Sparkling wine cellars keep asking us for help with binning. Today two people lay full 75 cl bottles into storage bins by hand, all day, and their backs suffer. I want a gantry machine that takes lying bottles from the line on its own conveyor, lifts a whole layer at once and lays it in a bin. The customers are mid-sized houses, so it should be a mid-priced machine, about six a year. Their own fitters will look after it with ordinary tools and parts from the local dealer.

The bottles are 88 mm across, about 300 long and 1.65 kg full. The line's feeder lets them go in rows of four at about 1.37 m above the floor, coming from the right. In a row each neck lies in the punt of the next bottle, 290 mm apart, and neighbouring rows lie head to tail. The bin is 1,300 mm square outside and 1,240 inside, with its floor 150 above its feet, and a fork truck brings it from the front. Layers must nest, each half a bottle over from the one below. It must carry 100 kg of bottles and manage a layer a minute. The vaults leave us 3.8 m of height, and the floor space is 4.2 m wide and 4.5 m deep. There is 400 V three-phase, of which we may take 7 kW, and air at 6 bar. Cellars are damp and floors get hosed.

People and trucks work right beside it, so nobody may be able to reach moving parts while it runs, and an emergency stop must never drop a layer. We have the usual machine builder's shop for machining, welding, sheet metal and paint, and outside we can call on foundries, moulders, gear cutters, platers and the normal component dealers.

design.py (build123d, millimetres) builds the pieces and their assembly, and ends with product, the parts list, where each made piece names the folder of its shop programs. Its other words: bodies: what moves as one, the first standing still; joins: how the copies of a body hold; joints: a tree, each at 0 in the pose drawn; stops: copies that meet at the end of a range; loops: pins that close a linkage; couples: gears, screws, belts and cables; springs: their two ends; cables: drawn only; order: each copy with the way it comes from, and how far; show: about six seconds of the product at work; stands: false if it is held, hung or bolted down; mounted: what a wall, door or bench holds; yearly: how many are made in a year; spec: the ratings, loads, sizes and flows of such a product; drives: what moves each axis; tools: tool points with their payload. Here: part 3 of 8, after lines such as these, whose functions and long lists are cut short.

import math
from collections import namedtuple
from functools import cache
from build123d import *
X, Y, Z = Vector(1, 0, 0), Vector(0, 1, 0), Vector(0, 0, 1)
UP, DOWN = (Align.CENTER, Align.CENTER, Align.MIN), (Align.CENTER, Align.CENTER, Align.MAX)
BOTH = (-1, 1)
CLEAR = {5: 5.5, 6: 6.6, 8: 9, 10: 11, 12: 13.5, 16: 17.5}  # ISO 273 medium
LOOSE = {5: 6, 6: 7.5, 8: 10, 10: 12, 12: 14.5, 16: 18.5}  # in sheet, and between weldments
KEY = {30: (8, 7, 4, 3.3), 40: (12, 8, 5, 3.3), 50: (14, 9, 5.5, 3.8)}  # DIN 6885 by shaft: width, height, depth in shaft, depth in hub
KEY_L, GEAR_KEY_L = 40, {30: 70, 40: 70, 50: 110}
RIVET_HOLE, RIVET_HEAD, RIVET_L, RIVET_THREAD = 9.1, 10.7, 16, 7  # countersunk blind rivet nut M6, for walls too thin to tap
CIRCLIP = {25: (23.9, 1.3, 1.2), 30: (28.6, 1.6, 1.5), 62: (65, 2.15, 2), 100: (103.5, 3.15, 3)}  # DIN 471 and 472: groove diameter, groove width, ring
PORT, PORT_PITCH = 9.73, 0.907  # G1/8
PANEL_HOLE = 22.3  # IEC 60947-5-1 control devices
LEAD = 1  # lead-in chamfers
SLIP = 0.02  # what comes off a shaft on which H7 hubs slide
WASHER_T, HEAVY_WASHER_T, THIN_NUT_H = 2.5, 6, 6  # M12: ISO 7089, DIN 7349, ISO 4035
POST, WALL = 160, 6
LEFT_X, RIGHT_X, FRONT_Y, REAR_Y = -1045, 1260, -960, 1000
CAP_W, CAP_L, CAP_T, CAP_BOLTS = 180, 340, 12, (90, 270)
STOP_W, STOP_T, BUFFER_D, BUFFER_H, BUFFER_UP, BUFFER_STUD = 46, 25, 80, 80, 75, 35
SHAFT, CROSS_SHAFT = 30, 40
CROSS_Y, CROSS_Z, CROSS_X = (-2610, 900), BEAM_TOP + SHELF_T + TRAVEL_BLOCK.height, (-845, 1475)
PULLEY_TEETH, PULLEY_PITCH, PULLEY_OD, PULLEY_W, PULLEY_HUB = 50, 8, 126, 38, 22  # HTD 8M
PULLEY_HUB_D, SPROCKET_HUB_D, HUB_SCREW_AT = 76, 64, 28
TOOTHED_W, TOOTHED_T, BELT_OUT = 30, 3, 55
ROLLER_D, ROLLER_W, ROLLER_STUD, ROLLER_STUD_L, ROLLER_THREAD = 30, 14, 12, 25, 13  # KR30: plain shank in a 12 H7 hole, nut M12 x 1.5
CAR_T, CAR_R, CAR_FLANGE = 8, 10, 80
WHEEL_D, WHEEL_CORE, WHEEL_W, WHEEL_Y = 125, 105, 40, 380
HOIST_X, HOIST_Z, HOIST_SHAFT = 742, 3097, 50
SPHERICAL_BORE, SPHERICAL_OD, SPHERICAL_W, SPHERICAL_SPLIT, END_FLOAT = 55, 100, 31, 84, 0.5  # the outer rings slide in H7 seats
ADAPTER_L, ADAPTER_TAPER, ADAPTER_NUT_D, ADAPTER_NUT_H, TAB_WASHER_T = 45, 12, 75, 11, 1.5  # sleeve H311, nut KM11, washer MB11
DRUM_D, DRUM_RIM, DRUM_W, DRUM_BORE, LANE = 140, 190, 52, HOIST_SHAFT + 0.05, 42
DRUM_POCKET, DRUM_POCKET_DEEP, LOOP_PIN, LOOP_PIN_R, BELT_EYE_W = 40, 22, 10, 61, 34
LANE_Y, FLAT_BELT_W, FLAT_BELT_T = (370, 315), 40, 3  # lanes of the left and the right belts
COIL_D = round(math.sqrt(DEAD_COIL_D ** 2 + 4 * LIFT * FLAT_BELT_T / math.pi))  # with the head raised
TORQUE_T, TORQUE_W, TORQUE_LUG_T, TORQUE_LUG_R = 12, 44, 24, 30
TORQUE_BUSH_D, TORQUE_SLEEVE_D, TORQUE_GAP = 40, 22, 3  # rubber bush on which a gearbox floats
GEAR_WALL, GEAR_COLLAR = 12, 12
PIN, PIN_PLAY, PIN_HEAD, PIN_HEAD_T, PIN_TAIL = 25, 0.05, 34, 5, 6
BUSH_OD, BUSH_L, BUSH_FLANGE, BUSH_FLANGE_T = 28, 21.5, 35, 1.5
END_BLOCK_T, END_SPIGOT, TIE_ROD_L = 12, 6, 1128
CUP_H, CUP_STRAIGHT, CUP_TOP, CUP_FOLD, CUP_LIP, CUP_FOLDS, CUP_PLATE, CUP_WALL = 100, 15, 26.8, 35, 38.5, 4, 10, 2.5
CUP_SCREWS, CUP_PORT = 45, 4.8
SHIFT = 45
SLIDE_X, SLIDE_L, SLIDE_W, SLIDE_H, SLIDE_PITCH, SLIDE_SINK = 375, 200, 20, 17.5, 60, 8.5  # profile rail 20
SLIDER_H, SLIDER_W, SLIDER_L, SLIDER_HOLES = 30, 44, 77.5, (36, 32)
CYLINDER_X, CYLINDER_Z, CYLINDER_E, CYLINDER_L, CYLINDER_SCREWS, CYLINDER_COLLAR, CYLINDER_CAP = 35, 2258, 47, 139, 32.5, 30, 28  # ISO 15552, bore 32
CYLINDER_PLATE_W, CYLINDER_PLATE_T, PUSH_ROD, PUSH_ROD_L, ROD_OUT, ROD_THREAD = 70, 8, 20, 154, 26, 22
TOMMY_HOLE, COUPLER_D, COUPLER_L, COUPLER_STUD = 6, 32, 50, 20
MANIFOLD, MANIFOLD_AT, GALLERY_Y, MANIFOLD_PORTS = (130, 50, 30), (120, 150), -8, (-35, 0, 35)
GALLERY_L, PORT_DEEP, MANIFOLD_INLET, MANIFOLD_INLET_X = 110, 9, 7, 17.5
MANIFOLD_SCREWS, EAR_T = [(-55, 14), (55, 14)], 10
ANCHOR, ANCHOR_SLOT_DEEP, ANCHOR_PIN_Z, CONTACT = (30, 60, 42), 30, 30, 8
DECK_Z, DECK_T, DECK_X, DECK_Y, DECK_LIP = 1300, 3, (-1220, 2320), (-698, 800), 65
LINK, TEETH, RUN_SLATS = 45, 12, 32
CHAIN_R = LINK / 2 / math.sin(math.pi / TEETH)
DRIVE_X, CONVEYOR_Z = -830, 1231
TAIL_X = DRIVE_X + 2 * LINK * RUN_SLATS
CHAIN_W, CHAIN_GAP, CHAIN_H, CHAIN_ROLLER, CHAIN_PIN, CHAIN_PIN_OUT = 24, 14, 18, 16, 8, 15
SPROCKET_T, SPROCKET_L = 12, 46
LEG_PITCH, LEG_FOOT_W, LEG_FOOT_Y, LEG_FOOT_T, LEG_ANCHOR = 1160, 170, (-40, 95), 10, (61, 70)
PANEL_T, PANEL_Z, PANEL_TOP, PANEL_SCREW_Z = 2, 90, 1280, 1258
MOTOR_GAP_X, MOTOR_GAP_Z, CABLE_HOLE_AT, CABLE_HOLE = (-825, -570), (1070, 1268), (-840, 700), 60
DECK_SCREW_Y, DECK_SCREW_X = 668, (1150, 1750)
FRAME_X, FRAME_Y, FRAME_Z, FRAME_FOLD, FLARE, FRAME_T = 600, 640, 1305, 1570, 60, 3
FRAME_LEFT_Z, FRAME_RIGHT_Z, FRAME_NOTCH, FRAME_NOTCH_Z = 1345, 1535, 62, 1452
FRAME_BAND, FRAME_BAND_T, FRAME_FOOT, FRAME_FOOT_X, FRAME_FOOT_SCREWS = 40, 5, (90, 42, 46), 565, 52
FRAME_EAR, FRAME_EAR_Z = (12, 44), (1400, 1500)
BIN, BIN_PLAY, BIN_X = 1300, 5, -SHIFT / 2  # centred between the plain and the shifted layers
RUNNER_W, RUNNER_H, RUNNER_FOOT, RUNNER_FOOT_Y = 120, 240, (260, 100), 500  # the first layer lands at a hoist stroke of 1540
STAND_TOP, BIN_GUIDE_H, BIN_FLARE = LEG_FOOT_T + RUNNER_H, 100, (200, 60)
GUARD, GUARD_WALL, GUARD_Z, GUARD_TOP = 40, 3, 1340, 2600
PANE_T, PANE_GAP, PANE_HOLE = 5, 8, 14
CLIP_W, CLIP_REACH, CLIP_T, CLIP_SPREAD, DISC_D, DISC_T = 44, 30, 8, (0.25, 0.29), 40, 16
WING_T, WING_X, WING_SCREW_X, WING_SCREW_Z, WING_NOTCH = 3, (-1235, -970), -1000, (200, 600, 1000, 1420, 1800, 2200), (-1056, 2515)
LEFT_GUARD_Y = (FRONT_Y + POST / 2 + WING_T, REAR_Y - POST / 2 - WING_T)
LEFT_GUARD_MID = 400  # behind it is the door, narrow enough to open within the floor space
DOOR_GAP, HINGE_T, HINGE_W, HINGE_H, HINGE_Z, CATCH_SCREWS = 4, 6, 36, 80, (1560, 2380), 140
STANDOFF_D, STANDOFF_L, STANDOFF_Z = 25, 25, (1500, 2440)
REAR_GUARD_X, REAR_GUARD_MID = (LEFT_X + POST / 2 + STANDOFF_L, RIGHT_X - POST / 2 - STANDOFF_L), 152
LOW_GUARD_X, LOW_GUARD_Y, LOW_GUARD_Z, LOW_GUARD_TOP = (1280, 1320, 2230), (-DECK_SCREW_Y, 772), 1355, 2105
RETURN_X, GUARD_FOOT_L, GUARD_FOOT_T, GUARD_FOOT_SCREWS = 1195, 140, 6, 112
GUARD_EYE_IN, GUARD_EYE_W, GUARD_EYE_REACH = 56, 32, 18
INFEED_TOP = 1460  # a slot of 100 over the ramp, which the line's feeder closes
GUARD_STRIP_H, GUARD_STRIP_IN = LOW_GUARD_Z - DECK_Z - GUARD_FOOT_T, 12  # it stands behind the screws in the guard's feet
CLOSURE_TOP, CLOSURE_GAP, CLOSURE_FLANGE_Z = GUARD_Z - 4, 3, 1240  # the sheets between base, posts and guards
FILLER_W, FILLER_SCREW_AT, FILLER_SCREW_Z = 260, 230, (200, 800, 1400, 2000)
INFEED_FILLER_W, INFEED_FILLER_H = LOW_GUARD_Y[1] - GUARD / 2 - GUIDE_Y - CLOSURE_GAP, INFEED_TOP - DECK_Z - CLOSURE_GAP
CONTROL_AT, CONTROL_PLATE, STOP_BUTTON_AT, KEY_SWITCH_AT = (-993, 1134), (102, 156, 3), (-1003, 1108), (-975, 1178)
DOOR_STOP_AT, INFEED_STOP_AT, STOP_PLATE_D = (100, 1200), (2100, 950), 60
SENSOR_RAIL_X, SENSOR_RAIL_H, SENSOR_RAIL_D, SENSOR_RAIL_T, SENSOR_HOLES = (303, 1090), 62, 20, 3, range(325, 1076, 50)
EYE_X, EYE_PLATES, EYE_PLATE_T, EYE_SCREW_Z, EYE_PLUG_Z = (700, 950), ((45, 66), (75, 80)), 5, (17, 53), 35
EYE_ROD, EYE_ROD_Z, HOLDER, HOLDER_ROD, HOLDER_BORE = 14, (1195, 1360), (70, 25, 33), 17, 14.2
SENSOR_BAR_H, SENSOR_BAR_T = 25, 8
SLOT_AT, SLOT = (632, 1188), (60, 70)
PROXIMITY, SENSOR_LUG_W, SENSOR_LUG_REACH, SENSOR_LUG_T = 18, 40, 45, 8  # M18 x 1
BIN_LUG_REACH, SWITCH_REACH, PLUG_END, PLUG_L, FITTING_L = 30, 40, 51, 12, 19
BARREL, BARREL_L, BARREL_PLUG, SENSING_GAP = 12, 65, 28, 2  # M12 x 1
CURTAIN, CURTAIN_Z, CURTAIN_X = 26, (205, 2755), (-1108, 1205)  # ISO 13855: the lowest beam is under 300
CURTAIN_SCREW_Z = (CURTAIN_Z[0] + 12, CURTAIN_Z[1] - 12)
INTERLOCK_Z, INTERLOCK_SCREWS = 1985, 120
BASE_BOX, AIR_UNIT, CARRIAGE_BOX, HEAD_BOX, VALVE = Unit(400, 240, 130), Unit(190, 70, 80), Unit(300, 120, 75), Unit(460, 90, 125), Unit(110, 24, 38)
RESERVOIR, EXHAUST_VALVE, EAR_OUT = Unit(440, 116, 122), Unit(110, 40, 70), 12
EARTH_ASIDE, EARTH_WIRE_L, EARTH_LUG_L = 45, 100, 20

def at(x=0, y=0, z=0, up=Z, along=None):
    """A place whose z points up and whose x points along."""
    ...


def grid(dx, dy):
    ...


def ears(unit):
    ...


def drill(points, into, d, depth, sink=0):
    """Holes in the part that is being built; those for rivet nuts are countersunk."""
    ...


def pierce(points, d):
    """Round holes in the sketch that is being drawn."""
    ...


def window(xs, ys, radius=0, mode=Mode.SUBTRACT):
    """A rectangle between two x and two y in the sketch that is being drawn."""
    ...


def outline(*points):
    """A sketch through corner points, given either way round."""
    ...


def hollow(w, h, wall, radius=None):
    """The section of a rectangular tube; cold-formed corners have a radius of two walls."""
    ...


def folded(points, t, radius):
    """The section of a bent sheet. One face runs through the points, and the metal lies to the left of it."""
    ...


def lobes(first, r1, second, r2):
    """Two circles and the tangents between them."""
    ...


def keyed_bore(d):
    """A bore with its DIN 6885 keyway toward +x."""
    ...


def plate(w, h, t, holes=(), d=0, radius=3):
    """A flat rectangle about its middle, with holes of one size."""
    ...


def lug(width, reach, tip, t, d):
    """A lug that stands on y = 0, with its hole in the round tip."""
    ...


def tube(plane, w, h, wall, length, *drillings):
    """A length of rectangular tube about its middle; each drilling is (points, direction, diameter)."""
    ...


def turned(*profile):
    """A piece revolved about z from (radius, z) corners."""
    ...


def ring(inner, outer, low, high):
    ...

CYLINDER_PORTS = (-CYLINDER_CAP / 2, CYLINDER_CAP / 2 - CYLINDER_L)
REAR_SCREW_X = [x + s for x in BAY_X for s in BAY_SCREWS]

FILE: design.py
def frame_wall(half, low, notched=False):
    """A wall of the centering frame. Its inner face lies on y = 0, and its mitred lip flares toward -y from the fold at z = 0."""
    root, out = 4, math.sqrt(0.5)
    lip = Plane((0, -root * out, root * out), X, (0, -out, -out))
    with BuildPart() as wall:
        extrude(Plane.YZ * folded([(0, low - FRAME_FOLD), (0, 0), (-root * out, root * out)], FRAME_T, 4), half, both=True)
        wide, high = half + FLARE - root * out, FLARE / out - root
        extrude(lip * outline((-half, 0), (half, 0), (wide, high), (-wide, high)), FRAME_T)
        if notched:
            with Locations((half, 0, FRAME_NOTCH_Z - FRAME_FOLD)):
                Box(2 * FRAME_NOTCH, 4 * FRAME_T, FRAME_NOTCH, mode=Mode.SUBTRACT)
            with BuildSketch(Plane.XZ):
                with Locations(*[(-half, z - FRAME_FOLD) for z in FRAME_EAR_Z]):
                    SlotOverall(FRAME_EAR[1], 2 * FRAME_EAR[0], rotation=90)
            extrude(amount=FRAME_T)
    return wall.part


@cache
def make_centering_wall():
    return frame_wall(FRAME_X, FRAME_Z, True)


@cache
def make_left_centering_wall():
    return frame_wall(FRAME_Y - FRAME_T, FRAME_LEFT_Z)


@cache
def make_right_centering_lip():  # the bottles come in under it
    return frame_wall(FRAME_Y - FRAME_T, FRAME_RIGHT_Z)


@cache
def make_centering_band():
    with BuildPart() as band:
        Box(2 * FRAME_X, FRAME_BAND_T, FRAME_BAND, align=UP)
    return band.part


@cache
def make_centering_foot():
    long, wide, high = FRAME_FOOT
    with BuildPart() as foot:
        extrude(Plane.YZ * folded([(0, high), (0, 0), (wide, 0)], FRAME_T, 4), long / 2, both=True)
        drill([(s * FRAME_FOOT_SCREWS / 2, DECK_SCREW_Y - FRAME_Y - FRAME_BAND_T, 0) for s in BOTH], Z, LOOSE[6], FRAME_T)
    return foot.part


@cache
def make_bin_runner():
    return tube(Plane.XZ, RUNNER_W, RUNNER_H, WALL, BIN)


@cache
def make_runner_foot():  # two M12 floor anchors
    return plate(*RUNNER_FOOT, LEG_FOOT_T, [(s * (RUNNER_FOOT[0] / 2 - 24), 0) for s in BOTH], LOOSE[12], 10)


@cache
def make_bin_guide():  # its face lies on y = 0, and its mouth flares
    with BuildPart() as guide:
        extrude(folded([(0, 0), (BIN, 0), (BIN + BIN_FLARE[0], BIN_FLARE[1])], CAR_T, CAR_R), BIN_GUIDE_H, both=True)
    return guide.part


@cache
def make_bin_stop():
    return plate(RUNNER_W - WALL, RUNNER_H + BIN_GUIDE_H, CAP_T, radius=9)


# ======== Guards

UPRIGHT_L, UPRIGHT_MID = GUARD_TOP - GUARD_Z - 2 * GUARD, (GUARD_TOP + GUARD_Z) / 2
LOW_POST_L = LOW_GUARD_TOP - DECK_Z - GUARD_FOOT_T
LOW_RAIL_Z = (LOW_GUARD_Z + GUARD / 2, LOW_GUARD_TOP - GUARD / 2)
LEFT_OPENING = (LEFT_GUARD_MID - LEFT_GUARD_Y[0] - 2 * GUARD, UPRIGHT_L)
DOOR_Y = (LEFT_GUARD_MID + DOOR_GAP, LEFT_GUARD_Y[1] - GUARD - DOOR_GAP)
DOOR_H = UPRIGHT_L - 2 * DOOR_GAP
DOOR_OPENING = (DOOR_Y[1] - DOOR_Y[0] - 2 * GUARD, DOOR_H - 2 * GUARD)
WIDE_OPENING = (REAR_GUARD_MID - REAR_GUARD_X[0] - 2 * GUARD, UPRIGHT_L)
NARROW_OPENING = (REAR_GUARD_X[1] - REAR_GUARD_MID - 2 * GUARD, UPRIGHT_L)
LOW_OPENING = (LOW_GUARD_X[2] - LOW_GUARD_X[1] - GUARD, LOW_GUARD_TOP - LOW_GUARD_Z - 2 * GUARD)
END_OPENING = (LOW_GUARD_Y[1] - LOW_GUARD_Y[0] - GUARD, LOW_GUARD_TOP - INFEED_TOP - 2 * GUARD)


def guard_tube(length, *drillings):
    """A guard member along z; one that is welded shut at both ends has a vent."""
    return tube(Plane.XY, GUARD, GUARD, GUARD_WALL, length, *drillings)


VENT = ([(-GUARD / 2, 0, 0)], X, 4)


@cache
def make_left_guard_bar():
    return guard_tube(LEFT_GUARD_Y[1] - LEFT_GUARD_Y[0], VENT)


@cache
def make_rear_guard_bar():
    return guard_tube(REAR_GUARD_X[1] - REAR_GUARD_X[0])


@cache
def make_guard_upright():
    return guard_tube(UPRIGHT_L, VENT)


@cache
def make_interlock_upright():
    return guard_tube(UPRIGHT_L, ([(-GUARD / 2, 0, INTERLOCK_Z - UPRIGHT_MID + s * INTERLOCK_SCREWS / 2) for s in BOTH], X, RIVET_HOLE))


@cache
def make_door_lock_stile():
    return guard_tube(DOOR_H, ([(-GUARD / 2, 0, INTERLOCK_Z - UPRIGHT_MID + s * CATCH_SCREWS / 2) for s in BOTH], X, RIVET_HOLE))


@cache
def make_door_hinge_stile():
    return guard_tube(DOOR_H)


@cache
def make_door_rail():
    return guard_tube(DOOR_OPENING[0], VENT)


@cache
def make_bolted_upright():  # the screws pass one wall and clamp the other
    return guard_tube(UPRIGHT_L, *[([(s * GUARD / 2, 0, z - UPRIGHT_MID) for z in STANDOFF_Z], X * -s, d) for s, d in zip(BOTH, (12, LOOSE[6]))])


@cache
def make_low_guard_post():
    return guard_tube(LOW_POST_L)


@cache
def make_low_guard_bar():
    return guard_tube(LOW_OPENING[0], VENT)


@cache
def make_low_cross_bar():  # frames the pane over the infeed
    return guard_tube(END_OPENING[0], VENT)


@cache
def make_return_upright():
    return guard_tube(LOW_OPENING[1], VENT)


RETURN_L = LOW_GUARD_X[0] - RETURN_X


@cache
def make_return_bar():
    return guard_tube(RETURN_L)


@cache
def make_guard_foot():
    return plate(GUARD_FOOT_L, GUARD, GUARD_FOOT_T, [(s * GUARD_FOOT_SCREWS / 2, 0) for s in BOTH], LOOSE[6])


@cache
def make_guard_strip():  # keeps hands from reaching the slats under the low guard's rails
    return plate(LOW_OPENING[0], GUARD_STRIP_H, WING_T)


@cache
def make_infeed_filler():  # shuts the gap between the rear side guide and the low guard's corner post
    return plate(INFEED_FILLER_W, INFEED_FILLER_H, WING_T)


@cache
def make_guard_standoff():
    return ring(LOOSE[6], STANDOFF_D, 0, STANDOFF_L)


@cache
def make_guard_wing():
    with BuildPart() as wing:
        with BuildSketch():
            window((0, WING_X[1] - WING_X[0]), (PANEL_Z - GUARD_Z, GUARD_TOP - GUARD_Z), 3, Mode.ADD)
            window((WING_NOTCH[0] - WING_X[0], 2 * POST), (WING_NOTCH[1] - GUARD_Z, GUARD_TOP), 5)  # clears the gusset
            pierce([(WING_SCREW_X - WING_X[0], z - GUARD_Z) for z in WING_SCREW_Z], LOOSE[6])
        extrude(amount=WING_T)
    return wing.part


CLOSURE_X = (DECK_X[0] + CLOSURE_GAP, RIGHT_X + POST / 2 - CLOSURE_GAP)


@cache
def make_rear_closure():  # shuts the gap between the deck and the rear guard
    face = DECK_Y[1] + PANEL_T
    with BuildPart() as closure:
        extrude(Plane.YZ.offset(CLOSURE_X[0]) * folded([(REAR_Y, CLOSURE_TOP), (face, CLOSURE_TOP), (face, CLOSURE_FLANGE_Z)], WING_T, 4), CLOSURE_X[1] - CLOSURE_X[0])
        with BuildSketch(Plane.XY.offset(CLOSURE_TOP)):  # round the posts
            window((WING_X[0], LEFT_X + POST / 2 + CLOSURE_GAP), (LEFT_GUARD_Y[1] - CLOSURE_GAP, REAR_Y + POST), 5, Mode.ADD)
            window((RIGHT_X - POST / 2 - CLOSURE_GAP, RIGHT_X + POST), (LEFT_GUARD_Y[1], REAR_Y + POST), 5, Mode.ADD)
        extrude(amount=-WING_T, mode=Mode.SUBTRACT)
        with BuildSketch(Plane.XZ.offset(-face)):
            window(MOTOR_GAP_X, MOTOR_GAP_Z, 10, Mode.ADD)
        extrude(amount=-WING_T, mode=Mode.SUBTRACT)
        drill([(x, face, PANEL_SCREW_Z) for x in REAR_SCREW_X if x < CLOSURE_X[1]], Y, LOOSE[6], WING_T)
    return closure.part


@cache
def make_post_filler():  # shuts the gap between a right post and the low guard
    with BuildPart() as filler:
        with BuildSketch():
            window((0, FILLER_W), (PANEL_Z, LOW_GUARD_TOP), 3, Mode.ADD)
            pierce([(FILLER_SCREW_AT, z) for z in FILLER_SCREW_Z], LOOSE[6])
        extrude(amount=WING_T)
    return filler.part


@cache
def make_guard_lifting_eye():
    return lug(GUARD_EYE_W, GUARD_EYE_REACH, GUARD_EYE_W / 2, CLIP_T, 12)


@cache
def make_pane_tab():
    return lug(CLIP_W, CLIP_REACH, CLIP_W / 2, CLIP_T, 8)


def tabs(opening):
    """Where the eight tabs stand round an opening, each pointing into it."""
    w, h = opening
    x, y = round(CLIP_SPREAD[0] * w), round(CLIP_SPREAD[1] * h)
    return [Pos(k * x, s * h / 2) * Rot(0, 0, 90 + 90 * s) for s in BOTH for k in BOTH] + [Pos(s * w / 2, k * y) * Rot(0, 0, 90 * s) for s in BOTH for k in BOTH]


def pane(opening):
    with BuildPart() as part:
        with BuildSketch():
            RectangleRounded(opening[0] - 2 * PANE_GAP, opening[1] - 2 * PANE_GAP, 10)
            pierce([(tab * Pos(0, CLIP_REACH)).position for tab in tabs(opening)], PANE_HOLE)
        extrude(amount=PANE_T)
    return part.part


@cache
def make_left_pane():
    return pane(LEFT_OPENING)


@cache
def make_door_pane():
    return pane(DOOR_OPENING)


@cache
def make_wide_rear_pane():
    return pane(WIDE_OPENING)


@cache
def make_narrow_rear_pane():
    return pane(NARROW_OPENING)


@cache
def make_low_pane():
    return pane(LOW_OPENING)


@cache
def make_end_pane():
    return pane(END_OPENING)


# ======== Controls

@cache
def make_control_plate():
    return plate(*CONTROL_PLATE, [(x - CONTROL_AT[0], z - CONTROL_AT[1]) for x, z in (STOP_BUTTON_AT, KEY_SWITCH_AT)], PANEL_HOLE)


@cache
def make_stop_plate():  # the yellow ground behind a stop button
    return ring(PANEL_HOLE, STOP_PLATE_D, -CONTROL_PLATE[2], 0)


@cache
def make_sensor_rail():
    half = SENSOR_RAIL_H / 2
    with BuildPart() as rail:
        section = folded([(-SENSOR_RAIL_D, -half), (0, -half), (0, half), (-SENSOR_RAIL_D, half)], SENSOR_RAIL_T, 4)
        extrude(Plane.YZ.offset(SENSOR_RAIL_X[0]) * section, SENSOR_RAIL_X[1] - SENSOR_RAIL_X[0])
        drill([(x, 0, 0) for x in (SENSOR_HOLES[0], SENSOR_HOLES[-1])], -Y, LOOSE[6], SENSOR_RAIL_T)
    return rail.part


@cache
def make_sensor_bar():
    with BuildPart() as bar:
        with BuildSketch(Plane.XZ):
            window((SENSOR_HOLES[0] + 15, SENSOR_HOLES[-1] - 15), (-SENSOR_BAR_H / 2, SENSOR_BAR_H / 2), mode=Mode.ADD)
            pierce([(x, 0) for x in SENSOR_HOLES[1:-1]], 6)
        extrude(amount=SENSOR_BAR_T)
    return bar.part


@cache
def make_rod_holder():
    with BuildPart() as holder:
        Box(*HOLDER, align=UP)
        drill([(s * SENSOR_HOLES.step / 2, 0, 0) for s in BOTH], Z, CLEAR[6], HOLDER[2])
        drill([(0, -HOLDER[1] / 2, HOLDER_ROD)], Y, HOLDER_BORE, HOLDER[1])
        drill([(0, 0, HOLDER[2])], -Z, 8, HOLDER[2] - HOLDER_ROD)
    return holder.part


@cache
def make_sensor_rod():
    with BuildPart() as rod:
        Cylinder(EYE_ROD / 2, EYE_ROD_Z[1] - EYE_ROD_Z[0], align=UP)
    return rod.part


def eye_plate(w, h):
    with BuildPart() as holder:
        add(plate(w, h, EYE_PLATE_T, [(0, z - h / 2) for z in EYE_SCREW_Z], CLEAR[5]))
        drill([(0, EYE_PLUG_Z - h / 2, 0)], Z, 16, EYE_PLATE_T)
    return holder.part


@cache
def make_narrow_sensor_plate():
    return eye_plate(*EYE_PLATES[0])


@cache
def make_wide_sensor_plate():
    return eye_plate(*EYE_PLATES[1])


MEMBRANE_HOLES = [(-18, 14), (12, -6)]


@cache
def make_cable_membrane():
    return plate(SLOT[0] + 20, SLOT[1] + 20, PANEL_T, MEMBRANE_HOLES, 13, 8)


# ======== Bought parts

HEX = {8: (13, 5.3), 10: (16, 6.4), 12: (18, 7.5), 16: (24, 10)}  # ISO 4017: across flats, head
CAP_HEAD = {4: 7, 5: 8.5, 6: 10, 8: 13}  # ISO 4762
SUNK_HEAD = {6: 13.44}  # ISO 10642
SOCKET = {6: 4, 8: 5}


def hexagon(flats, z=0):
    with BuildSketch(Plane.XY.offset(z), mode=Mode.PRIVATE) as sketch:
        RegularPolygon(flats / 2, 6, major_radius=False)
    return sketch.sketch


def shank(d, length):
    return [(0, -length), (d / 2 - 0.6, -length), (d / 2, 0.6 - length)]


@cache
def make_hex_bolt(d, length):
    flats, head = HEX[d]
    with BuildPart() as bolt:
        revolve(Plane.XZ * outline(*shank(d, length), (d / 2, 0), (0.6 * flats, 0), (0.6 * flats, 0.85 * head), (0.48 * flats, head), (0, head)), Axis.Z)
        extrude(hexagon(flats, -length), length + head, mode=Mode.INTERSECT)
    return bolt.part


@cache
def make_cap_screw(d, length):
    r = CAP_HEAD[d] / 2
    with BuildPart() as screw:
        revolve(Plane.XZ * outline(*shank(d, length), (d / 2, 0), (r, 0), (r, d), (0, d)), Axis.Z)
        extrude(hexagon(round(0.8 * d), d), -0.55 * d, mode=Mode.SUBTRACT)
    return screw.part


@cache
def make_button_screw(length):  # ISO 7380 M6
    with BuildPart() as screw:
        with BuildSketch(Plane.XZ):
            with BuildLine():
                Polyline((2.4, 3.3), (0, 3.3), *shank(6, length), (3, 0), (5.25, 0), (5.25, 0.5))
                RadiusArc((5.25, 0.5), (2.4, 3.3), -6)
            make_face()
        revolve(axis=Axis.Z)
        extrude(hexagon(SOCKET[6], 3.3), -2.1, mode=Mode.SUBTRACT)
    return screw.part


@cache
def make_sunk_screw(d, length):
    r = SUNK_HEAD[d] / 2
    with BuildPart() as screw:
        revolve(Plane.XZ * outline(*shank(d, length), (d / 2, d / 2 - r), (r, 0), (0, 0)), Axis.Z)
        extrude(hexagon(SOCKET[d]), -0.38 * d, mode=Mode.SUBTRACT)
    return screw.part


@cache
def make_set_screw(d, length):  # ISO 4026
    with BuildPart() as screw:
        revolve(Plane.XZ * outline(*shank(d, length), (d / 2, 0), (0, 0)), Axis.Z)
        extrude(hexagon(d / 2), -min(d, length) / 2, mode=Mode.SUBTRACT)
    return screw.part


@cache
def make_shoulder_screw():  # ISO 7379, thread M8
    r, long = LOOP_PIN / 2 - SLIP, ANCHOR[1]
    with BuildPart() as screw:
        revolve(Plane.XZ * outline(*shank(8, long + 13), (4, -long), (r, -long), (r, 0), (8, 0), (8, 7), (0, 7)), Axis.Z)
        extrude(hexagon(SOCKET[8], 7), -4, mode=Mode.SUBTRACT)
    return screw.part


@cache
def make_thin_nut():  # ISO 4035 M12
    flats = HEX[12][0]
    with BuildPart() as nut:
        revolve(Plane.XZ * outline((6, 0), (flats / 2, 0), (0.6 * flats, 1.4), (0.6 * flats, THIN_NUT_H - 1.4), (flats / 2, THIN_NUT_H), (6, THIN_NUT_H)), Axis.Z)
        extrude(hexagon(flats), THIN_NUT_H, mode=Mode.INTERSECT)
    return nut.part


@cache
def make_lock_nut(d):  # ISO 7040
    flats, (body, high) = HEX[d][0], {8: (6.8, 9.2), 12: (10.8, 14.4)}[d]
    with BuildPart() as nut:
        revolve(Plane.XZ * outline((d / 2, 0), (0.49 * flats, 0), (0.6 * flats, 0.14 * body), (0.6 * flats, 0.86 * body), (0.47 * flats, body), (0.4 * flats, high), (d / 2, high)), Axis.Z)
        extrude(hexagon(flats), high, mode=Mode.INTERSECT)
    return nut.part


@cache
def make_rivet_nut():  # without the collar that setting folds out behind the wall
    r, head, neck = RIVET_HOLE / 2, RIVET_HEAD / 2, RIVET_THREAD - RIVET_L
    return turned((3, -RIVET_L), (r - 0.4, -RIVET_L), (r, 0.4 - RIVET_L), (r, r - head), (head, 0), (3.6, 0), (3.6, neck), (3, neck))


@cache
def make_earth_lug():
    with BuildPart() as terminal:
        with BuildSketch():
            Circle(6)
            window((0, EARTH_LUG_L), (-3, 3), mode=Mode.ADD)
            pierce([(0, 0)], 6.4)
        extrude(amount=1)
        with Locations(at(EARTH_LUG_L, 0, 3.5, X)):
            Cylinder(3.2, 11, align=DOWN)
    return terminal.part


@cache
def make_dome_nut():  # DIN 1587 M12
    with BuildPart() as nut:
        Cylinder(8.55, 24, align=UP)
        fillet(nut.edges().group_by(Axis.Z)[-1], 8.2)
        extrude(hexagon(18), 9.6)
        drill([(0, 0, 0)], Z, 12, 14.4)
    return nut.part


@cache
def make_washer():  # ISO 7089 M12
    return ring(13, 24, 0, WASHER_T)


@cache
def make_heavy_washer():  # DIN 7349 M12
    return ring(13, 30, 0, HEAVY_WASHER_T)


@cache
def make_tie_rod():
    return turned(*shank(12, TIE_ROD_L), (6, -0.6), (5.4, 0), (0, 0))


@cache
def make_spring_pin():  # ISO 8752, as squeezed by its hole
    r, end = LOOP_PIN / 2, DRUM_W / 2 - 1
    with BuildPart() as pin:
        revolve(Plane.XZ * outline((r - 2, -end), (r - 0.5, -end), (r, 2 - end), (r, end - 2), (r - 0.5, end), (r - 2, end)), Axis.Z)
        with Locations((r, 0, 0)):
            Box(LOOP_PIN, 0.6, DRUM_W, mode=Mode.SUBTRACT)
    return pin.part


@cache
def make_lift_belt():  # the eye, and the turns on the drum as one ring; the free run is among the cables
    with BuildPart() as belt:
        add(ring(DRUM_D, COIL_D - 2 * FLAT_BELT_T, -FLAT_BELT_W / 2, FLAT_BELT_W / 2))
        with BuildSketch():
            with Locations((LOOP_PIN_R, 0)):
                Circle(LOOP_PIN / 2 + FLAT_BELT_T)
            window((LOOP_PIN_R, DRUM_D / 2 + FLAT_BELT_T), (-FLAT_BELT_T, FLAT_BELT_T), mode=Mode.ADD)
            pierce([(LOOP_PIN_R, 0)], LOOP_PIN + 0.1)
        extrude(amount=BELT_EYE_W / 2, both=True)
    return belt.part


# The hoist bearings' parts lie about the middle of the bearing; the nut is toward +z.
ADAPTER_BACK = -(SPHERICAL_W + END_FLOAT) / 2


def taper(z):
    """A corner on the 1:12 seat between bearing and sleeve."""
    return (SPHERICAL_BORE + (SPHERICAL_W / 2 - z) / ADAPTER_TAPER) / 2, z


@cache
def make_hoist_bearing_inner():
    half = SPHERICAL_W / 2
    return turned(taper(-half), (SPHERICAL_SPLIT / 2, -half), (SPHERICAL_SPLIT / 2, half), taper(half))


@cache
def make_adapter_sleeve():  # as drawn shut on the shaft
    r, end = (HOIST_SHAFT - SLIP) / 2, ADAPTER_BACK + ADAPTER_L
    with BuildPart() as sleeve:
        revolve(Plane.XZ * outline((r, ADAPTER_BACK), taper(ADAPTER_BACK), taper(SPHERICAL_W / 2), (SPHERICAL_BORE / 2, end), (r, end)), Axis.Z)
        with Locations((r, 0, ADAPTER_BACK)):
            Box(r, 2, ADAPTER_L, align=UP, mode=Mode.SUBTRACT)
    return sleeve.part


@cache
def make_adapter_nut():  # with its tab washer
    r = ADAPTER_NUT_D / 2
    with BuildPart() as nut:
        with BuildSketch(Plane.XY.offset(SPHERICAL_W / 2)):
            Circle(r)
        extrude(amount=TAB_WASHER_T + ADAPTER_NUT_H)
        chamfer(nut.edges().group_by(Axis.Z)[-1], 2)
        with BuildSketch(Plane.XY.offset(SPHERICAL_W / 2 + TAB_WASHER_T)):
            with PolarLocations(r, 4, 45):
                Rectangle(6, 7)
        extrude(amount=ADAPTER_NUT_H, mode=Mode.SUBTRACT)
        with BuildSketch(Plane.XY.offset(SPHERICAL_W / 2)):
            with PolarLocations(r, 17):
                Rectangle(6, 7)
        extrude(amount=TAB_WASHER_T)
        Hole(SPHERICAL_BORE / 2)
    return nut.part


@cache
def make_torque_bush():
    return ring(TORQUE_SLEEVE_D, TORQUE_BUSH_D, 0, TORQUE_LUG_T)


@cache
def make_torque_sleeve():
    return ring(12.2, TORQUE_SLEEVE_D, -TORQUE_GAP, TORQUE_LUG_T + TORQUE_GAP)


@cache
def make_key(shaft, length=KEY_L):
    with BuildPart() as key:
        with BuildSketch(Plane.XY.offset(shaft / 2 - KEY[shaft][2])):
            SlotOverall(length, KEY[shaft][0])
        extrude(amount=KEY[shaft][1])
    return key.part


@cache
def make_circlip(d):
    groove, _, thick = CIRCLIP[d]
    inner, outer = (groove, groove + 7) if groove < d else (groove - 10, groove)
    with BuildPart() as clip:
        with BuildSketch():
            Circle(outer / 2)
            Circle(inner / 2, mode=Mode.SUBTRACT)
            window((0, outer), (-d / 16, d / 16))
        extrude(amount=thick)
    return clip.part


@cache
def make_bearing_inner(bore, split_d, width):
    return ring(bore, split_d, -width / 2, width / 2)


@cache
def make_bearing_outer(outside, split_d, width):
    return ring(split_d + 0.1, outside, -width / 2, width / 2)


@cache
def make_bush():
    low = BUSH_FLANGE_T - BUSH_L
    return turned((PIN / 2 + 0.02, low), (BUSH_OD / 2, low), (BUSH_OD / 2, 0), (BUSH_FLANGE / 2, 0), (BUSH_FLANGE / 2, BUSH_FLANGE_T), (PIN / 2 + 0.02, BUSH_FLANGE_T))


@cache
def make_tyre():
    return ring(WHEEL_CORE + 0.1, WHEEL_D, LEAD - WHEEL_W / 2, WHEEL_W / 2 - LEAD)


@cache
def make_pillow_block(size):  # the shaft runs along z, the foot lies toward -y
    with BuildPart() as block:
        with BuildSketch():
            window((-size.length / 2, size.length / 2), (-size.height, size.foot - size.height), mode=Mode.ADD)
        extrude(amount=size.width / 2, both=True)
        with BuildSketch():
            Circle(size.hub)
            window((-size.hub, size.hub), (-size.height, 0), mode=Mode.ADD)
        extrude(amount=size.body / 2, both=True)
        Hole(size.ring / 2 + 0.05)
        Cylinder(size.ring / 2 + 4.05, 12.1, mode=Mode.SUBTRACT)  # the balls' track
        with BuildSketch(Plane.XZ.offset(size.height)):
            with GridLocations(size.bolts, 1, 2, 1):
                SlotOverall(21, 17)
        extrude(amount=-size.foot, mode=Mode.SUBTRACT)
    return block.part


@cache
def make_pillow_ring(size):  # with its balls
    with BuildPart() as inner:
        add(ring(size.bore, size.ring, *size.ring_ends))
        add(ring(size.bore, size.ring + 8, -6, 6))
        drill([(0, 0, size.grub_at)], Y, size.grub, size.ring)
    return inner.part


@cache
def make_pulley():
    with BuildPart() as pulley:
        with BuildSketch():
            Circle(PULLEY_OD / 2)
            with PolarLocations(PULLEY_OD / 2 - 0.8, PULLEY_TEETH):
                Circle(2.7, mode=Mode.SUBTRACT)
        extrude(amount=PULLEY_W / 2 - 2, both=True)
        with Locations(*[(0, 0, s * (PULLEY_W / 2 - 1)) for s in BOTH]):
            Cylinder(PULLEY_OD / 2 + 5, 2)
        Cylinder(PULLEY_HUB_D / 2, PULLEY_W / 2 + PULLEY_HUB, align=UP)
        extrude(keyed_bore(CROSS_SHAFT), PULLEY_W + PULLEY_HUB, both=True, mode=Mode.SUBTRACT)
        drill([(0, 0, HUB_SCREW_AT)], X, 8, PULLEY_HUB_D)
    return pulley.part


@cache
def make_travel_belt():  # drawn closed and without teeth; its two ends meet in the clamp
    with BuildPart() as belt:
        with BuildSketch():
            SlotCenterToCenter(CROSS_Y[1] - CROSS_Y[0], PULLEY_OD + 2 * TOOTHED_T)
            SlotCenterToCenter(CROSS_Y[1] - CROSS_Y[0], PULLEY_OD, mode=Mode.SUBTRACT)
        extrude(amount=TOOTHED_W / 2, both=True)
    return belt.part


@cache
def make_buffer_stud():
    return turned(*shank(12, BUFFER_STUD), (6, 0), (BUFFER_D / 2, 0), (BUFFER_D / 2, 2.5), (0, 2.5))


@cache
def make_buffer():
    return turned((0, 2.5), (BUFFER_D / 2, 2.5), (BUFFER_D / 2, BUFFER_H - 3), (BUFFER_D / 2 - 3, BUFFER_H), (0, BUFFER_H))


@cache
def make_roller_stud():
    top = ROLLER_W + 1
    with BuildPart() as stud:
        revolve(Plane.XZ * outline(*shank(ROLLER_STUD, ROLLER_STUD_L), (ROLLER_STUD / 2, 0), (11, 0), (11, 2.5), (8, 2.5), (8, top - 2), (11, top - 2), (11, top), (0, top)), Axis.Z)
        extrude(hexagon(6, top), -6, mode=Mode.SUBTRACT)
    return stud.part


@cache
def make_roller():
    top = ROLLER_W + 1
    return turned((11.1, 1), (ROLLER_D / 2, 1), (ROLLER_D / 2, top), (11.1, top), (11.1, top - 2.1), (8.05, top - 2.1), (8.05, 2.6), (11.1, 2.6))


@cache
def make_sprocket():
    with BuildPart() as sprocket:
        with BuildSketch():
            Circle(CHAIN_R + 6)
            with PolarLocations(CHAIN_R, TEETH):
                add(lobes((0, 0), CHAIN_ROLLER / 2 + 0.1, (16, 0), CHAIN_ROLLER / 2 + 6), mode=Mode.SUBTRACT)
        extrude(amount=SPROCKET_T / 2, both=True)
        Cylinder(SPROCKET_HUB_D / 2, SPROCKET_L - SPROCKET_T / 2, align=UP)
        extrude(keyed_bore(SHAFT), SPROCKET_L, both=True, mode=Mode.SUBTRACT)
        drill([(0, 0, HUB_SCREW_AT)], X, 8, SPROCKET_HUB_D)
    return sprocket.part


def chain_pins():
    """The pins clockwise from the top of the drive sprocket, which turns about the origin."""
    half = [Vector(k * LINK, CHAIN_R) for k in range(2 * RUN_SLATS)]
    half += [Vector(TAIL_X - DRIVE_X, 0) + Vector(0, CHAIN_R).rotate(Axis.Z, -k * 360 / TEETH) for k in range(TEETH // 2)]
    return half + [Vector(TAIL_X - DRIVE_X, 0) - p for p in half]


@cache
def make_conveyor_chain():  # inner and outer link plates run into one band a side
    pins = chain_pins()
    with BuildPart() as chain:
        with BuildSketch(*[Plane.XY.offset(z) for z in (-CHAIN_W / 2, CHAIN_GAP / 2)]):
            with Locations(((TAIL_X - DRIVE_X) / 2, 0)):
                SlotCenterToCenter(TAIL_X - DRIVE_X, 2 * CHAIN_R + CHAIN_H)
                SlotCenterToCenter(TAIL_X - DRIVE_X, 2 * CHAIN_R - CHAIN_H, mode=Mode.SUBTRACT)
        extrude(amount=(CHAIN_W - CHAIN_GAP) / 2)
        with Locations(*pins):
            Cylinder(CHAIN_ROLLER / 2, CHAIN_GAP)
            Cylinder(CHAIN_PIN / 2, CHAIN_W / 2 + CHAIN_PIN_OUT, align=UP)
    return chain.part


def gear_radii(size):
    """Output wheel, second pinion, first wheel and motor pinion; their teeth aren't drawn."""
    wheel, pinion, first = round(0.47 * size.centres), round(0.09 * size.centres), round(0.34 * size.centres)
    return wheel, pinion, first, size.centres - wheel - pinion - first - 1


def layshaft_x(size):
    return sum(gear_radii(size)[:2]) + 0.5


@cache
def make_gear_case(size):
    wheel, pinion, _, rotor = gear_radii(size)
    with BuildPart() as case:
        extrude(lobes((0, 0), wheel + 8, (size.centres, 0), size.radius), size.width)
        with BuildSketch():
            add(lobes((0, 0), wheel, (0, size.lug), TORQUE_LUG_R))
            pierce([(0, size.lug)], TORQUE_BUSH_D)
        extrude(amount=TORQUE_LUG_T)
        extrude(Plane.XY.offset(GEAR_WALL) * lobes((0, 0), wheel + 2, (size.centres, 0), size.radius - 6), size.width - 2 * GEAR_WALL, mode=Mode.SUBTRACT)
        Hole(0.65 * size.bore + 0.05)
        drill([(layshaft_x(size), 0, 4)], Z, 2 * pinion - 3.9, size.width - 8)
        drill([(size.centres, 0, size.width)], -Z, 2 * rotor + 0.1, GEAR_WALL)
    return case.part


@cache
def make_gear_output(size):
    with BuildPart() as output:
        with Locations((0, 0, -GEAR_COLLAR)):
            Cylinder(0.65 * size.bore, GEAR_COLLAR + size.width, align=UP)
        with Locations((0, 0, GEAR_WALL + 0.1)):
            Cylinder(0.7 * size.bore, size.width - 2 * GEAR_WALL - 0.2, align=UP)
        with Locations((0, 0, GEAR_WALL + 3)):
            Cylinder(gear_radii(size)[0], size.width / 2 - GEAR_WALL - 5, align=UP)
        extrude(keyed_bore(size.bore), size.width, both=True, mode=Mode.SUBTRACT)
        drill([(0, 0, -GEAR_COLLAR / 2)], -X, 6, size.bore)
    return output.part


@cache
def make_gear_layshaft(size):
    _, pinion, first, _ = gear_radii(size)
    with BuildPart() as shaft:
        with Locations((0, 0, size.width / 2)):
            Cylinder(pinion - 2, size.width - 10)
            Cylinder(pinion, size.width - 2 * GEAR_WALL - 0.2)
            Cylinder(first, size.width / 2 - GEAR_WALL - 3, align=UP)
    return shaft.part

def plugs(name, unit):
    """The keyed plug or hose gland of each cable that ends on the bought unit that is being built."""
    own, box = Plane(AT[name][0]), unit.part.bounding_box()
    for line in CABLES:
        for s, (_, point, way) in ((1, line["through"][0]), (-1, line["through"][-1])):
            end, beyond = [own.to_local_coords(Vector(point) + Vector(way) * k) for k in (0, s)]
            if all(low - 1 < c < high + 1 for low, c, high in zip(box.min, end, box.max)):
                add(Plane(end, z_dir=beyond - end) * ring(line["d"] + 0.6, line["d"] + 4.6, -3, PLUG_L))


MOTOR_STEPS = (0.6, 0.75, 0.82, 0.93)  # shares of the length at which stator, brake, encoder and fan end


@cache
def make_motor_stator(name):
    size = GEARS[name][1]
    r, end = size.radius, MOTOR_STEPS[0] * size.length
    with BuildPart() as motor:
        Cylinder(r, GEAR_WALL, align=UP)
        with BuildSketch():
            Circle(0.84 * r)
            with PolarLocations(0.88 * r, 28):
                Rectangle(0.16 * r, 0.05 * r)
        extrude(amount=end)
        with Locations((0, 0, end)):
            Cylinder(r - 2, 14, align=DOWN)  # end shield, on which the cowl sits
        with Locations(Rot(0, 0, size.box) * Pos(r + 10, 0, end / 2)):
            Box(70, r, r)  # terminal box
        with Locations((0, 0, end / 2)):
            Cylinder(0.48 * r + 0.4, 0.7 * end + 0.2, mode=Mode.SUBTRACT)
        Hole(gear_radii(size)[3] + 0.05)
        plugs(f"{name} motor", motor)
    return motor.part


@cache
def make_motor_rotor(size):
    end = MOTOR_STEPS[0] * size.length
    with BuildPart() as rotor:
        with Locations((0, 0, -size.width / 2)):
            Cylinder(gear_radii(size)[3], size.width / 2 + MOTOR_STEPS[3] * size.length, align=UP)
        with Locations((0, 0, end / 2)):
            Cylinder(0.48 * size.radius, 0.7 * end)
        with BuildSketch(Plane.XY.offset(MOTOR_STEPS[3] * size.length)):
            with PolarLocations(0.36 * size.radius, 7):
                Rectangle(0.66 * size.radius, 3)
        extrude(amount=-0.08 * size.length)
    return rotor.part


@cache
def make_motor_brake(size):
    return ring(2 * gear_radii(size)[3] + 0.4, 1.35 * size.radius, MOTOR_STEPS[0] * size.length, MOTOR_STEPS[1] * size.length)


@cache
def make_motor_encoder(size):
    return ring(2 * gear_radii(size)[3] + 0.4, 58, MOTOR_STEPS[1] * size.length, MOTOR_STEPS[2] * size.length)


@cache
def make_motor_cowl(size):
    r, start = size.radius, MOTOR_STEPS[0] * size.length - 14
    with BuildPart() as cowl:
        with Locations((0, 0, start)):
            Cylinder(r, size.length - start, align=UP)
        fillet(cowl.edges().group_by(Axis.Z)[-1], 0.25 * r)
        offset(amount=-2, openings=cowl.faces().sort_by(Axis.Z)[0])
        with Locations(*[(x, y, size.length) for x in range(-64, 65, 16) for y in range(-64, 65, 16) if math.hypot(x, y) < 0.66 * r]):
            Box(12, 12, 6, mode=Mode.SUBTRACT)  # grille
    return cowl.part


@cache
def make_suction_cup():  # hangs from z = 0, long along y
    step = (CUP_H - CUP_PLATE - 22) / CUP_FOLDS / 2
    skin = [(CUP_FOLD if k % 2 else CUP_TOP, -CUP_PLATE - 4 - k * step) for k in range(2 * CUP_FOLDS + 1)] + [(CUP_TOP + 3, 10 - CUP_H), (CUP_LIP, -CUP_H)]
    half = [(CUP_TOP, 0), *skin, *[(r - CUP_WALL, z) for r, z in skin[::-1]], (CUP_TOP - CUP_WALL, -CUP_PLATE)]
    with BuildPart() as cup:
        revolve(Plane.XZ.offset(-CUP_STRAIGHT / 2) * outline((0, 0), *half, (0, -CUP_PLATE)), Axis((0, CUP_STRAIGHT / 2, 0), Z), 180)
        mirror(about=Plane.XZ)
        extrude(Plane.XZ * outline(*half, *[(-r, z) for r, z in half[::-1]]), CUP_STRAIGHT / 2, both=True)
        drill([(0, 0, 0)], -Z, CUP_PORT, CUP_PLATE)
        drill([(0, s * CUP_SCREWS / 2, 0) for s in BOTH], -Z, CLEAR[5], CUP_PLATE)
    return cup.part


@cache
def make_fitting():
    with BuildPart() as fitting:
        Cylinder(PORT / 2, 6, align=DOWN)
        extrude(hexagon(15), 12)
        Cylinder(6.8, FITTING_L, align=UP)
        Hole(3)
        drill([(0, 0, FITTING_L)], -Z, 8.1, 15)
    return fitting.part


@cache
def make_port_plug():
    with BuildPart() as plug:
        Cylinder(PORT / 2, 7, align=DOWN)
        Cylinder(7, 3, align=UP)
        extrude(hexagon(5, 3), -5, mode=Mode.SUBTRACT)
    return plug.part


def slide_section(play):
    w, waist = SLIDE_W / 2 + play, SLIDE_W / 2 - 2.5 + play
    half = [(w, 0), (w, 0.45 * SLIDE_H), (waist, 0.58 * SLIDE_H), (waist, 0.68 * SLIDE_H), (w, 0.8 * SLIDE_H), (w, SLIDE_H + play)]
    return outline(*half, *[(-y, z) for y, z in half[::-1]])


@cache
def make_profile_rail():
    with BuildPart() as rail:
        extrude(Plane.YZ * slide_section(0), SLIDE_L / 2, both=True)
        with Locations(*[(k * SLIDE_PITCH, 0, SLIDE_H) for k in (-1, 0, 1)]):
            CounterBoreHole(3, 4.75, SLIDE_SINK)
    return rail.part


@cache
def make_rail_block():
    with BuildPart() as block:
        with Locations((0, 0, SLIDER_H)):
            Box(50.5, SLIDER_W, SLIDER_H - 4.6, align=DOWN)
        with Locations((0, 0, SLIDER_H - 1)):
            Box(SLIDER_L, SLIDER_W - 1, SLIDER_H - 5.6, align=DOWN)  # end caps with wipers
        extrude(Plane.YZ * slide_section(0.1), SLIDER_L, both=True, mode=Mode.SUBTRACT)
        drill([(x, y, SLIDER_H) for x, y in grid(*SLIDER_HOLES)], -Z, 5, 6)
    return block.part


@cache
def make_cylinder_body():
    with BuildPart() as body:
        with BuildSketch(*[Plane.XY.offset(z) for z in (0, CYLINDER_CAP - CYLINDER_L)]):
            RectangleRounded(CYLINDER_E, CYLINDER_E, 5)
        extrude(amount=-CYLINDER_CAP)
        with BuildSketch():
            RectangleRounded(CYLINDER_E - 3, CYLINDER_E - 3, 6)
        extrude(amount=-CYLINDER_L)
        with Locations(*[(0, -CYLINDER_E / 2, z) for z in (-CYLINDER_CAP - 18, CYLINDER_CAP + 18 - CYLINDER_L)]):
            Box(8, 8, 26)  # reed switches
        Cylinder(CYLINDER_COLLAR / 2, 18, align=UP)
        drill([(0, 0, -CYLINDER_CAP)], -Z, 32, CYLINDER_L - 2 * CYLINDER_CAP)
        drill([(0, 0, 18)], -Z, 12.2, CYLINDER_CAP + 18)
        drill([(x, y, 0) for x, y in grid(CYLINDER_SCREWS, CYLINDER_SCREWS)], -Z, 6, 16)
        drill([(0, CYLINDER_E / 2, z) for z in CYLINDER_PORTS], -Y, PORT, 10)
    return body.part


@cache
def make_cylinder_rod():
    back, front = CYLINDER_CAP - CYLINDER_L, -CYLINDER_CAP - SHIFT
    return turned((0, back), (15.9, back), (15.9, front), (6, front), (6, ROD_OUT), (5, ROD_OUT), (5, ROD_OUT + ROD_THREAD), (0, ROD_OUT + ROD_THREAD))


@cache
def make_rod_coupler():  # its ball joint as one piece
    with BuildPart() as coupler:
        extrude(hexagon(17), COUPLER_L)
        with Locations((0, 0, COUPLER_L / 2)):
            Cylinder(COUPLER_D / 2, 0.7 * COUPLER_L)
        Cylinder(5, COUPLER_L + COUPLER_STUD, align=UP)
        drill([(0, 0, 0)], Z, 10, ROD_THREAD + 4)
    return coupler.part


@cache
def make_ejector():
    with BuildPart() as ejector:
        Box(MANIFOLD[0], MANIFOLD[1], EAR_T, align=UP)
        Box(90, 32, 70, align=UP)
        with Locations((-25, 0, 70), (5, 0, 70)):
            Box(24, 22, 26, align=UP)  # suction and blow-off valves
        with Locations((32, 0, 70)):
            Cylinder(10, 45, align=UP)  # silencer
        drill([(x, y, 0) for x, y in MANIFOLD_SCREWS], Z, CLEAR[6], EAR_T)
        drill([(MANIFOLD_INLET_X, GALLERY_Y, 0)], Z, MANIFOLD_INLET, 30)
    return ejector.part


@cache
def make_unit(name):
    unit = UNITS[name][1]
    with BuildPart() as box:
        with BuildSketch():
            RectangleRounded(unit.length, unit.width, 6)
        extrude(amount=unit.height)
        chamfer(box.edges().group_by(Axis.Z)[-1], 2)
        extrude(Plane.XY.offset(0.75 * unit.height) * hollow(unit.length + 2, unit.width + 2, 2, 7), 1.5, mode=Mode.SUBTRACT)  # the lid's seam
        with BuildSketch():
            RectangleRounded(unit.length + 4 * EAR_OUT, 22, 4)
            pierce([(x, 0) for x in ears(unit)], LOOSE[6] - 0.5)
        extrude(amount=EAR_T)
        if unit is AIR_UNIT:
            with Locations(*[(s * unit.length / 4, 0, unit.height) for s in BOTH]):
                Cylinder(20, 30, align=UP)  # knobs of the shut-off valve and the regulator
        plugs(name, box)
    return box.part


@cache
def make_air_reservoir():
    long, d, high = RESERVOIR
    with BuildPart() as tank:
        with Locations(at(0, 0, high - d / 2, X)):
            Cylinder(d / 2, long)
        fillet(tank.edges().filter_by(GeomType.CIRCLE), 20)
        with BuildSketch():
            RectangleRounded(long + 4 * EAR_OUT, 30, 4)
            pierce([(x, 0) for x in ears(RESERVOIR)], LOOSE[6] - 0.5)
        extrude(amount=EAR_T)
        with Locations(at(0, d / 2, high - d / 2, Y)):
            Cylinder(9, 50)  # vent cock
        plugs("Air reservoir", tank)
    return tank.part


@cache
def make_proximity_switch():  # its lock nut bears on z = 0, and it looks along -z
    with BuildPart() as switch:
        with Locations((0, 0, -9)):
            Cylinder(PROXIMITY / 2, 45, align=UP)
            Cylinder(6, PLUG_END + 9, align=UP)  # M12 plug
        extrude(hexagon(24), 4)
    return switch.part


@cache
def make_barrel_switch(reach):  # its lock nut bears on z = 0, its face lies so far under that, and its angled plug points along x
    with BuildPart() as switch:
        with Locations((0, 0, -reach)):
            Cylinder(BARREL / 2, BARREL_L + BARREL / 2, align=UP)
        extrude(hexagon(17), 4)
        with Locations(at(0, 0, BARREL_L - reach, X)):
            Cylinder(5, BARREL_PLUG, align=UP)
    return switch.part


@cache
def make_photo_eye():
    with BuildPart() as eye:
        with Locations((0, EYE_PLUG_Z)):
            Box(22, 50, 36, align=UP)
            Cylinder(8, 38, align=UP)  # lens
            Cylinder(6, EYE_PLATE_T, align=DOWN)  # M12 socket
        drill([(0, z, 0) for z in EYE_SCREW_Z], Z, 5, 9)
    return eye.part


@cache
def make_light_curtain():
    long = CURTAIN_Z[1] - CURTAIN_Z[0]
    with BuildPart() as stick:
        Box(CURTAIN, long - 50, 32, align=UP)
        fillet(stick.edges().filter_by(Axis.Y).group_by(Axis.Z)[-1], 6)
        Box(CURTAIN - 6, long, EAR_T, align=UP)
        drill([(0, z - sum(CURTAIN_Z) / 2, 0) for z in CURTAIN_SCREW_Z], Z, LOOSE[6] - 0.5, EAR_T)
    return stick.part


@cache
def make_guard_switch():
    with BuildPart() as switch:
        with BuildSketch():
            window((-115, 15), (-80, 80), 5, Mode.ADD)
        extrude(amount=EAR_T)
        with BuildSketch():
            window((-115, -20), (-80, 80), 5, Mode.ADD)
        extrude(amount=40)
        drill([(0, s * INTERLOCK_SCREWS / 2, 0) for s in BOTH], Z, CLEAR[6], EAR_T)
    return switch.part


@cache
def make_door_catch():  # the lock's armature with a handle; it shuts against the switch's foot
    with BuildPart() as catch:
        Box(GUARD - 4, CATCH_SCREWS + 20, EAR_T, align=UP)
        with BuildSketch(Plane.XY.offset(EAR_T)):
            window((-GUARD - 18, GUARD / 2 - 2), (-50, 50), 4, Mode.ADD)
        extrude(amount=8)
        extrude(Plane.YZ * folded([(-40, EAR_T), (-40, 52), (40, 52), (40, EAR_T)], 8, 8), 9, both=True)
        drill([(0, s * CATCH_SCREWS / 2, 0) for s in BOTH], Z, LOOSE[6], EAR_T)
    return catch.part
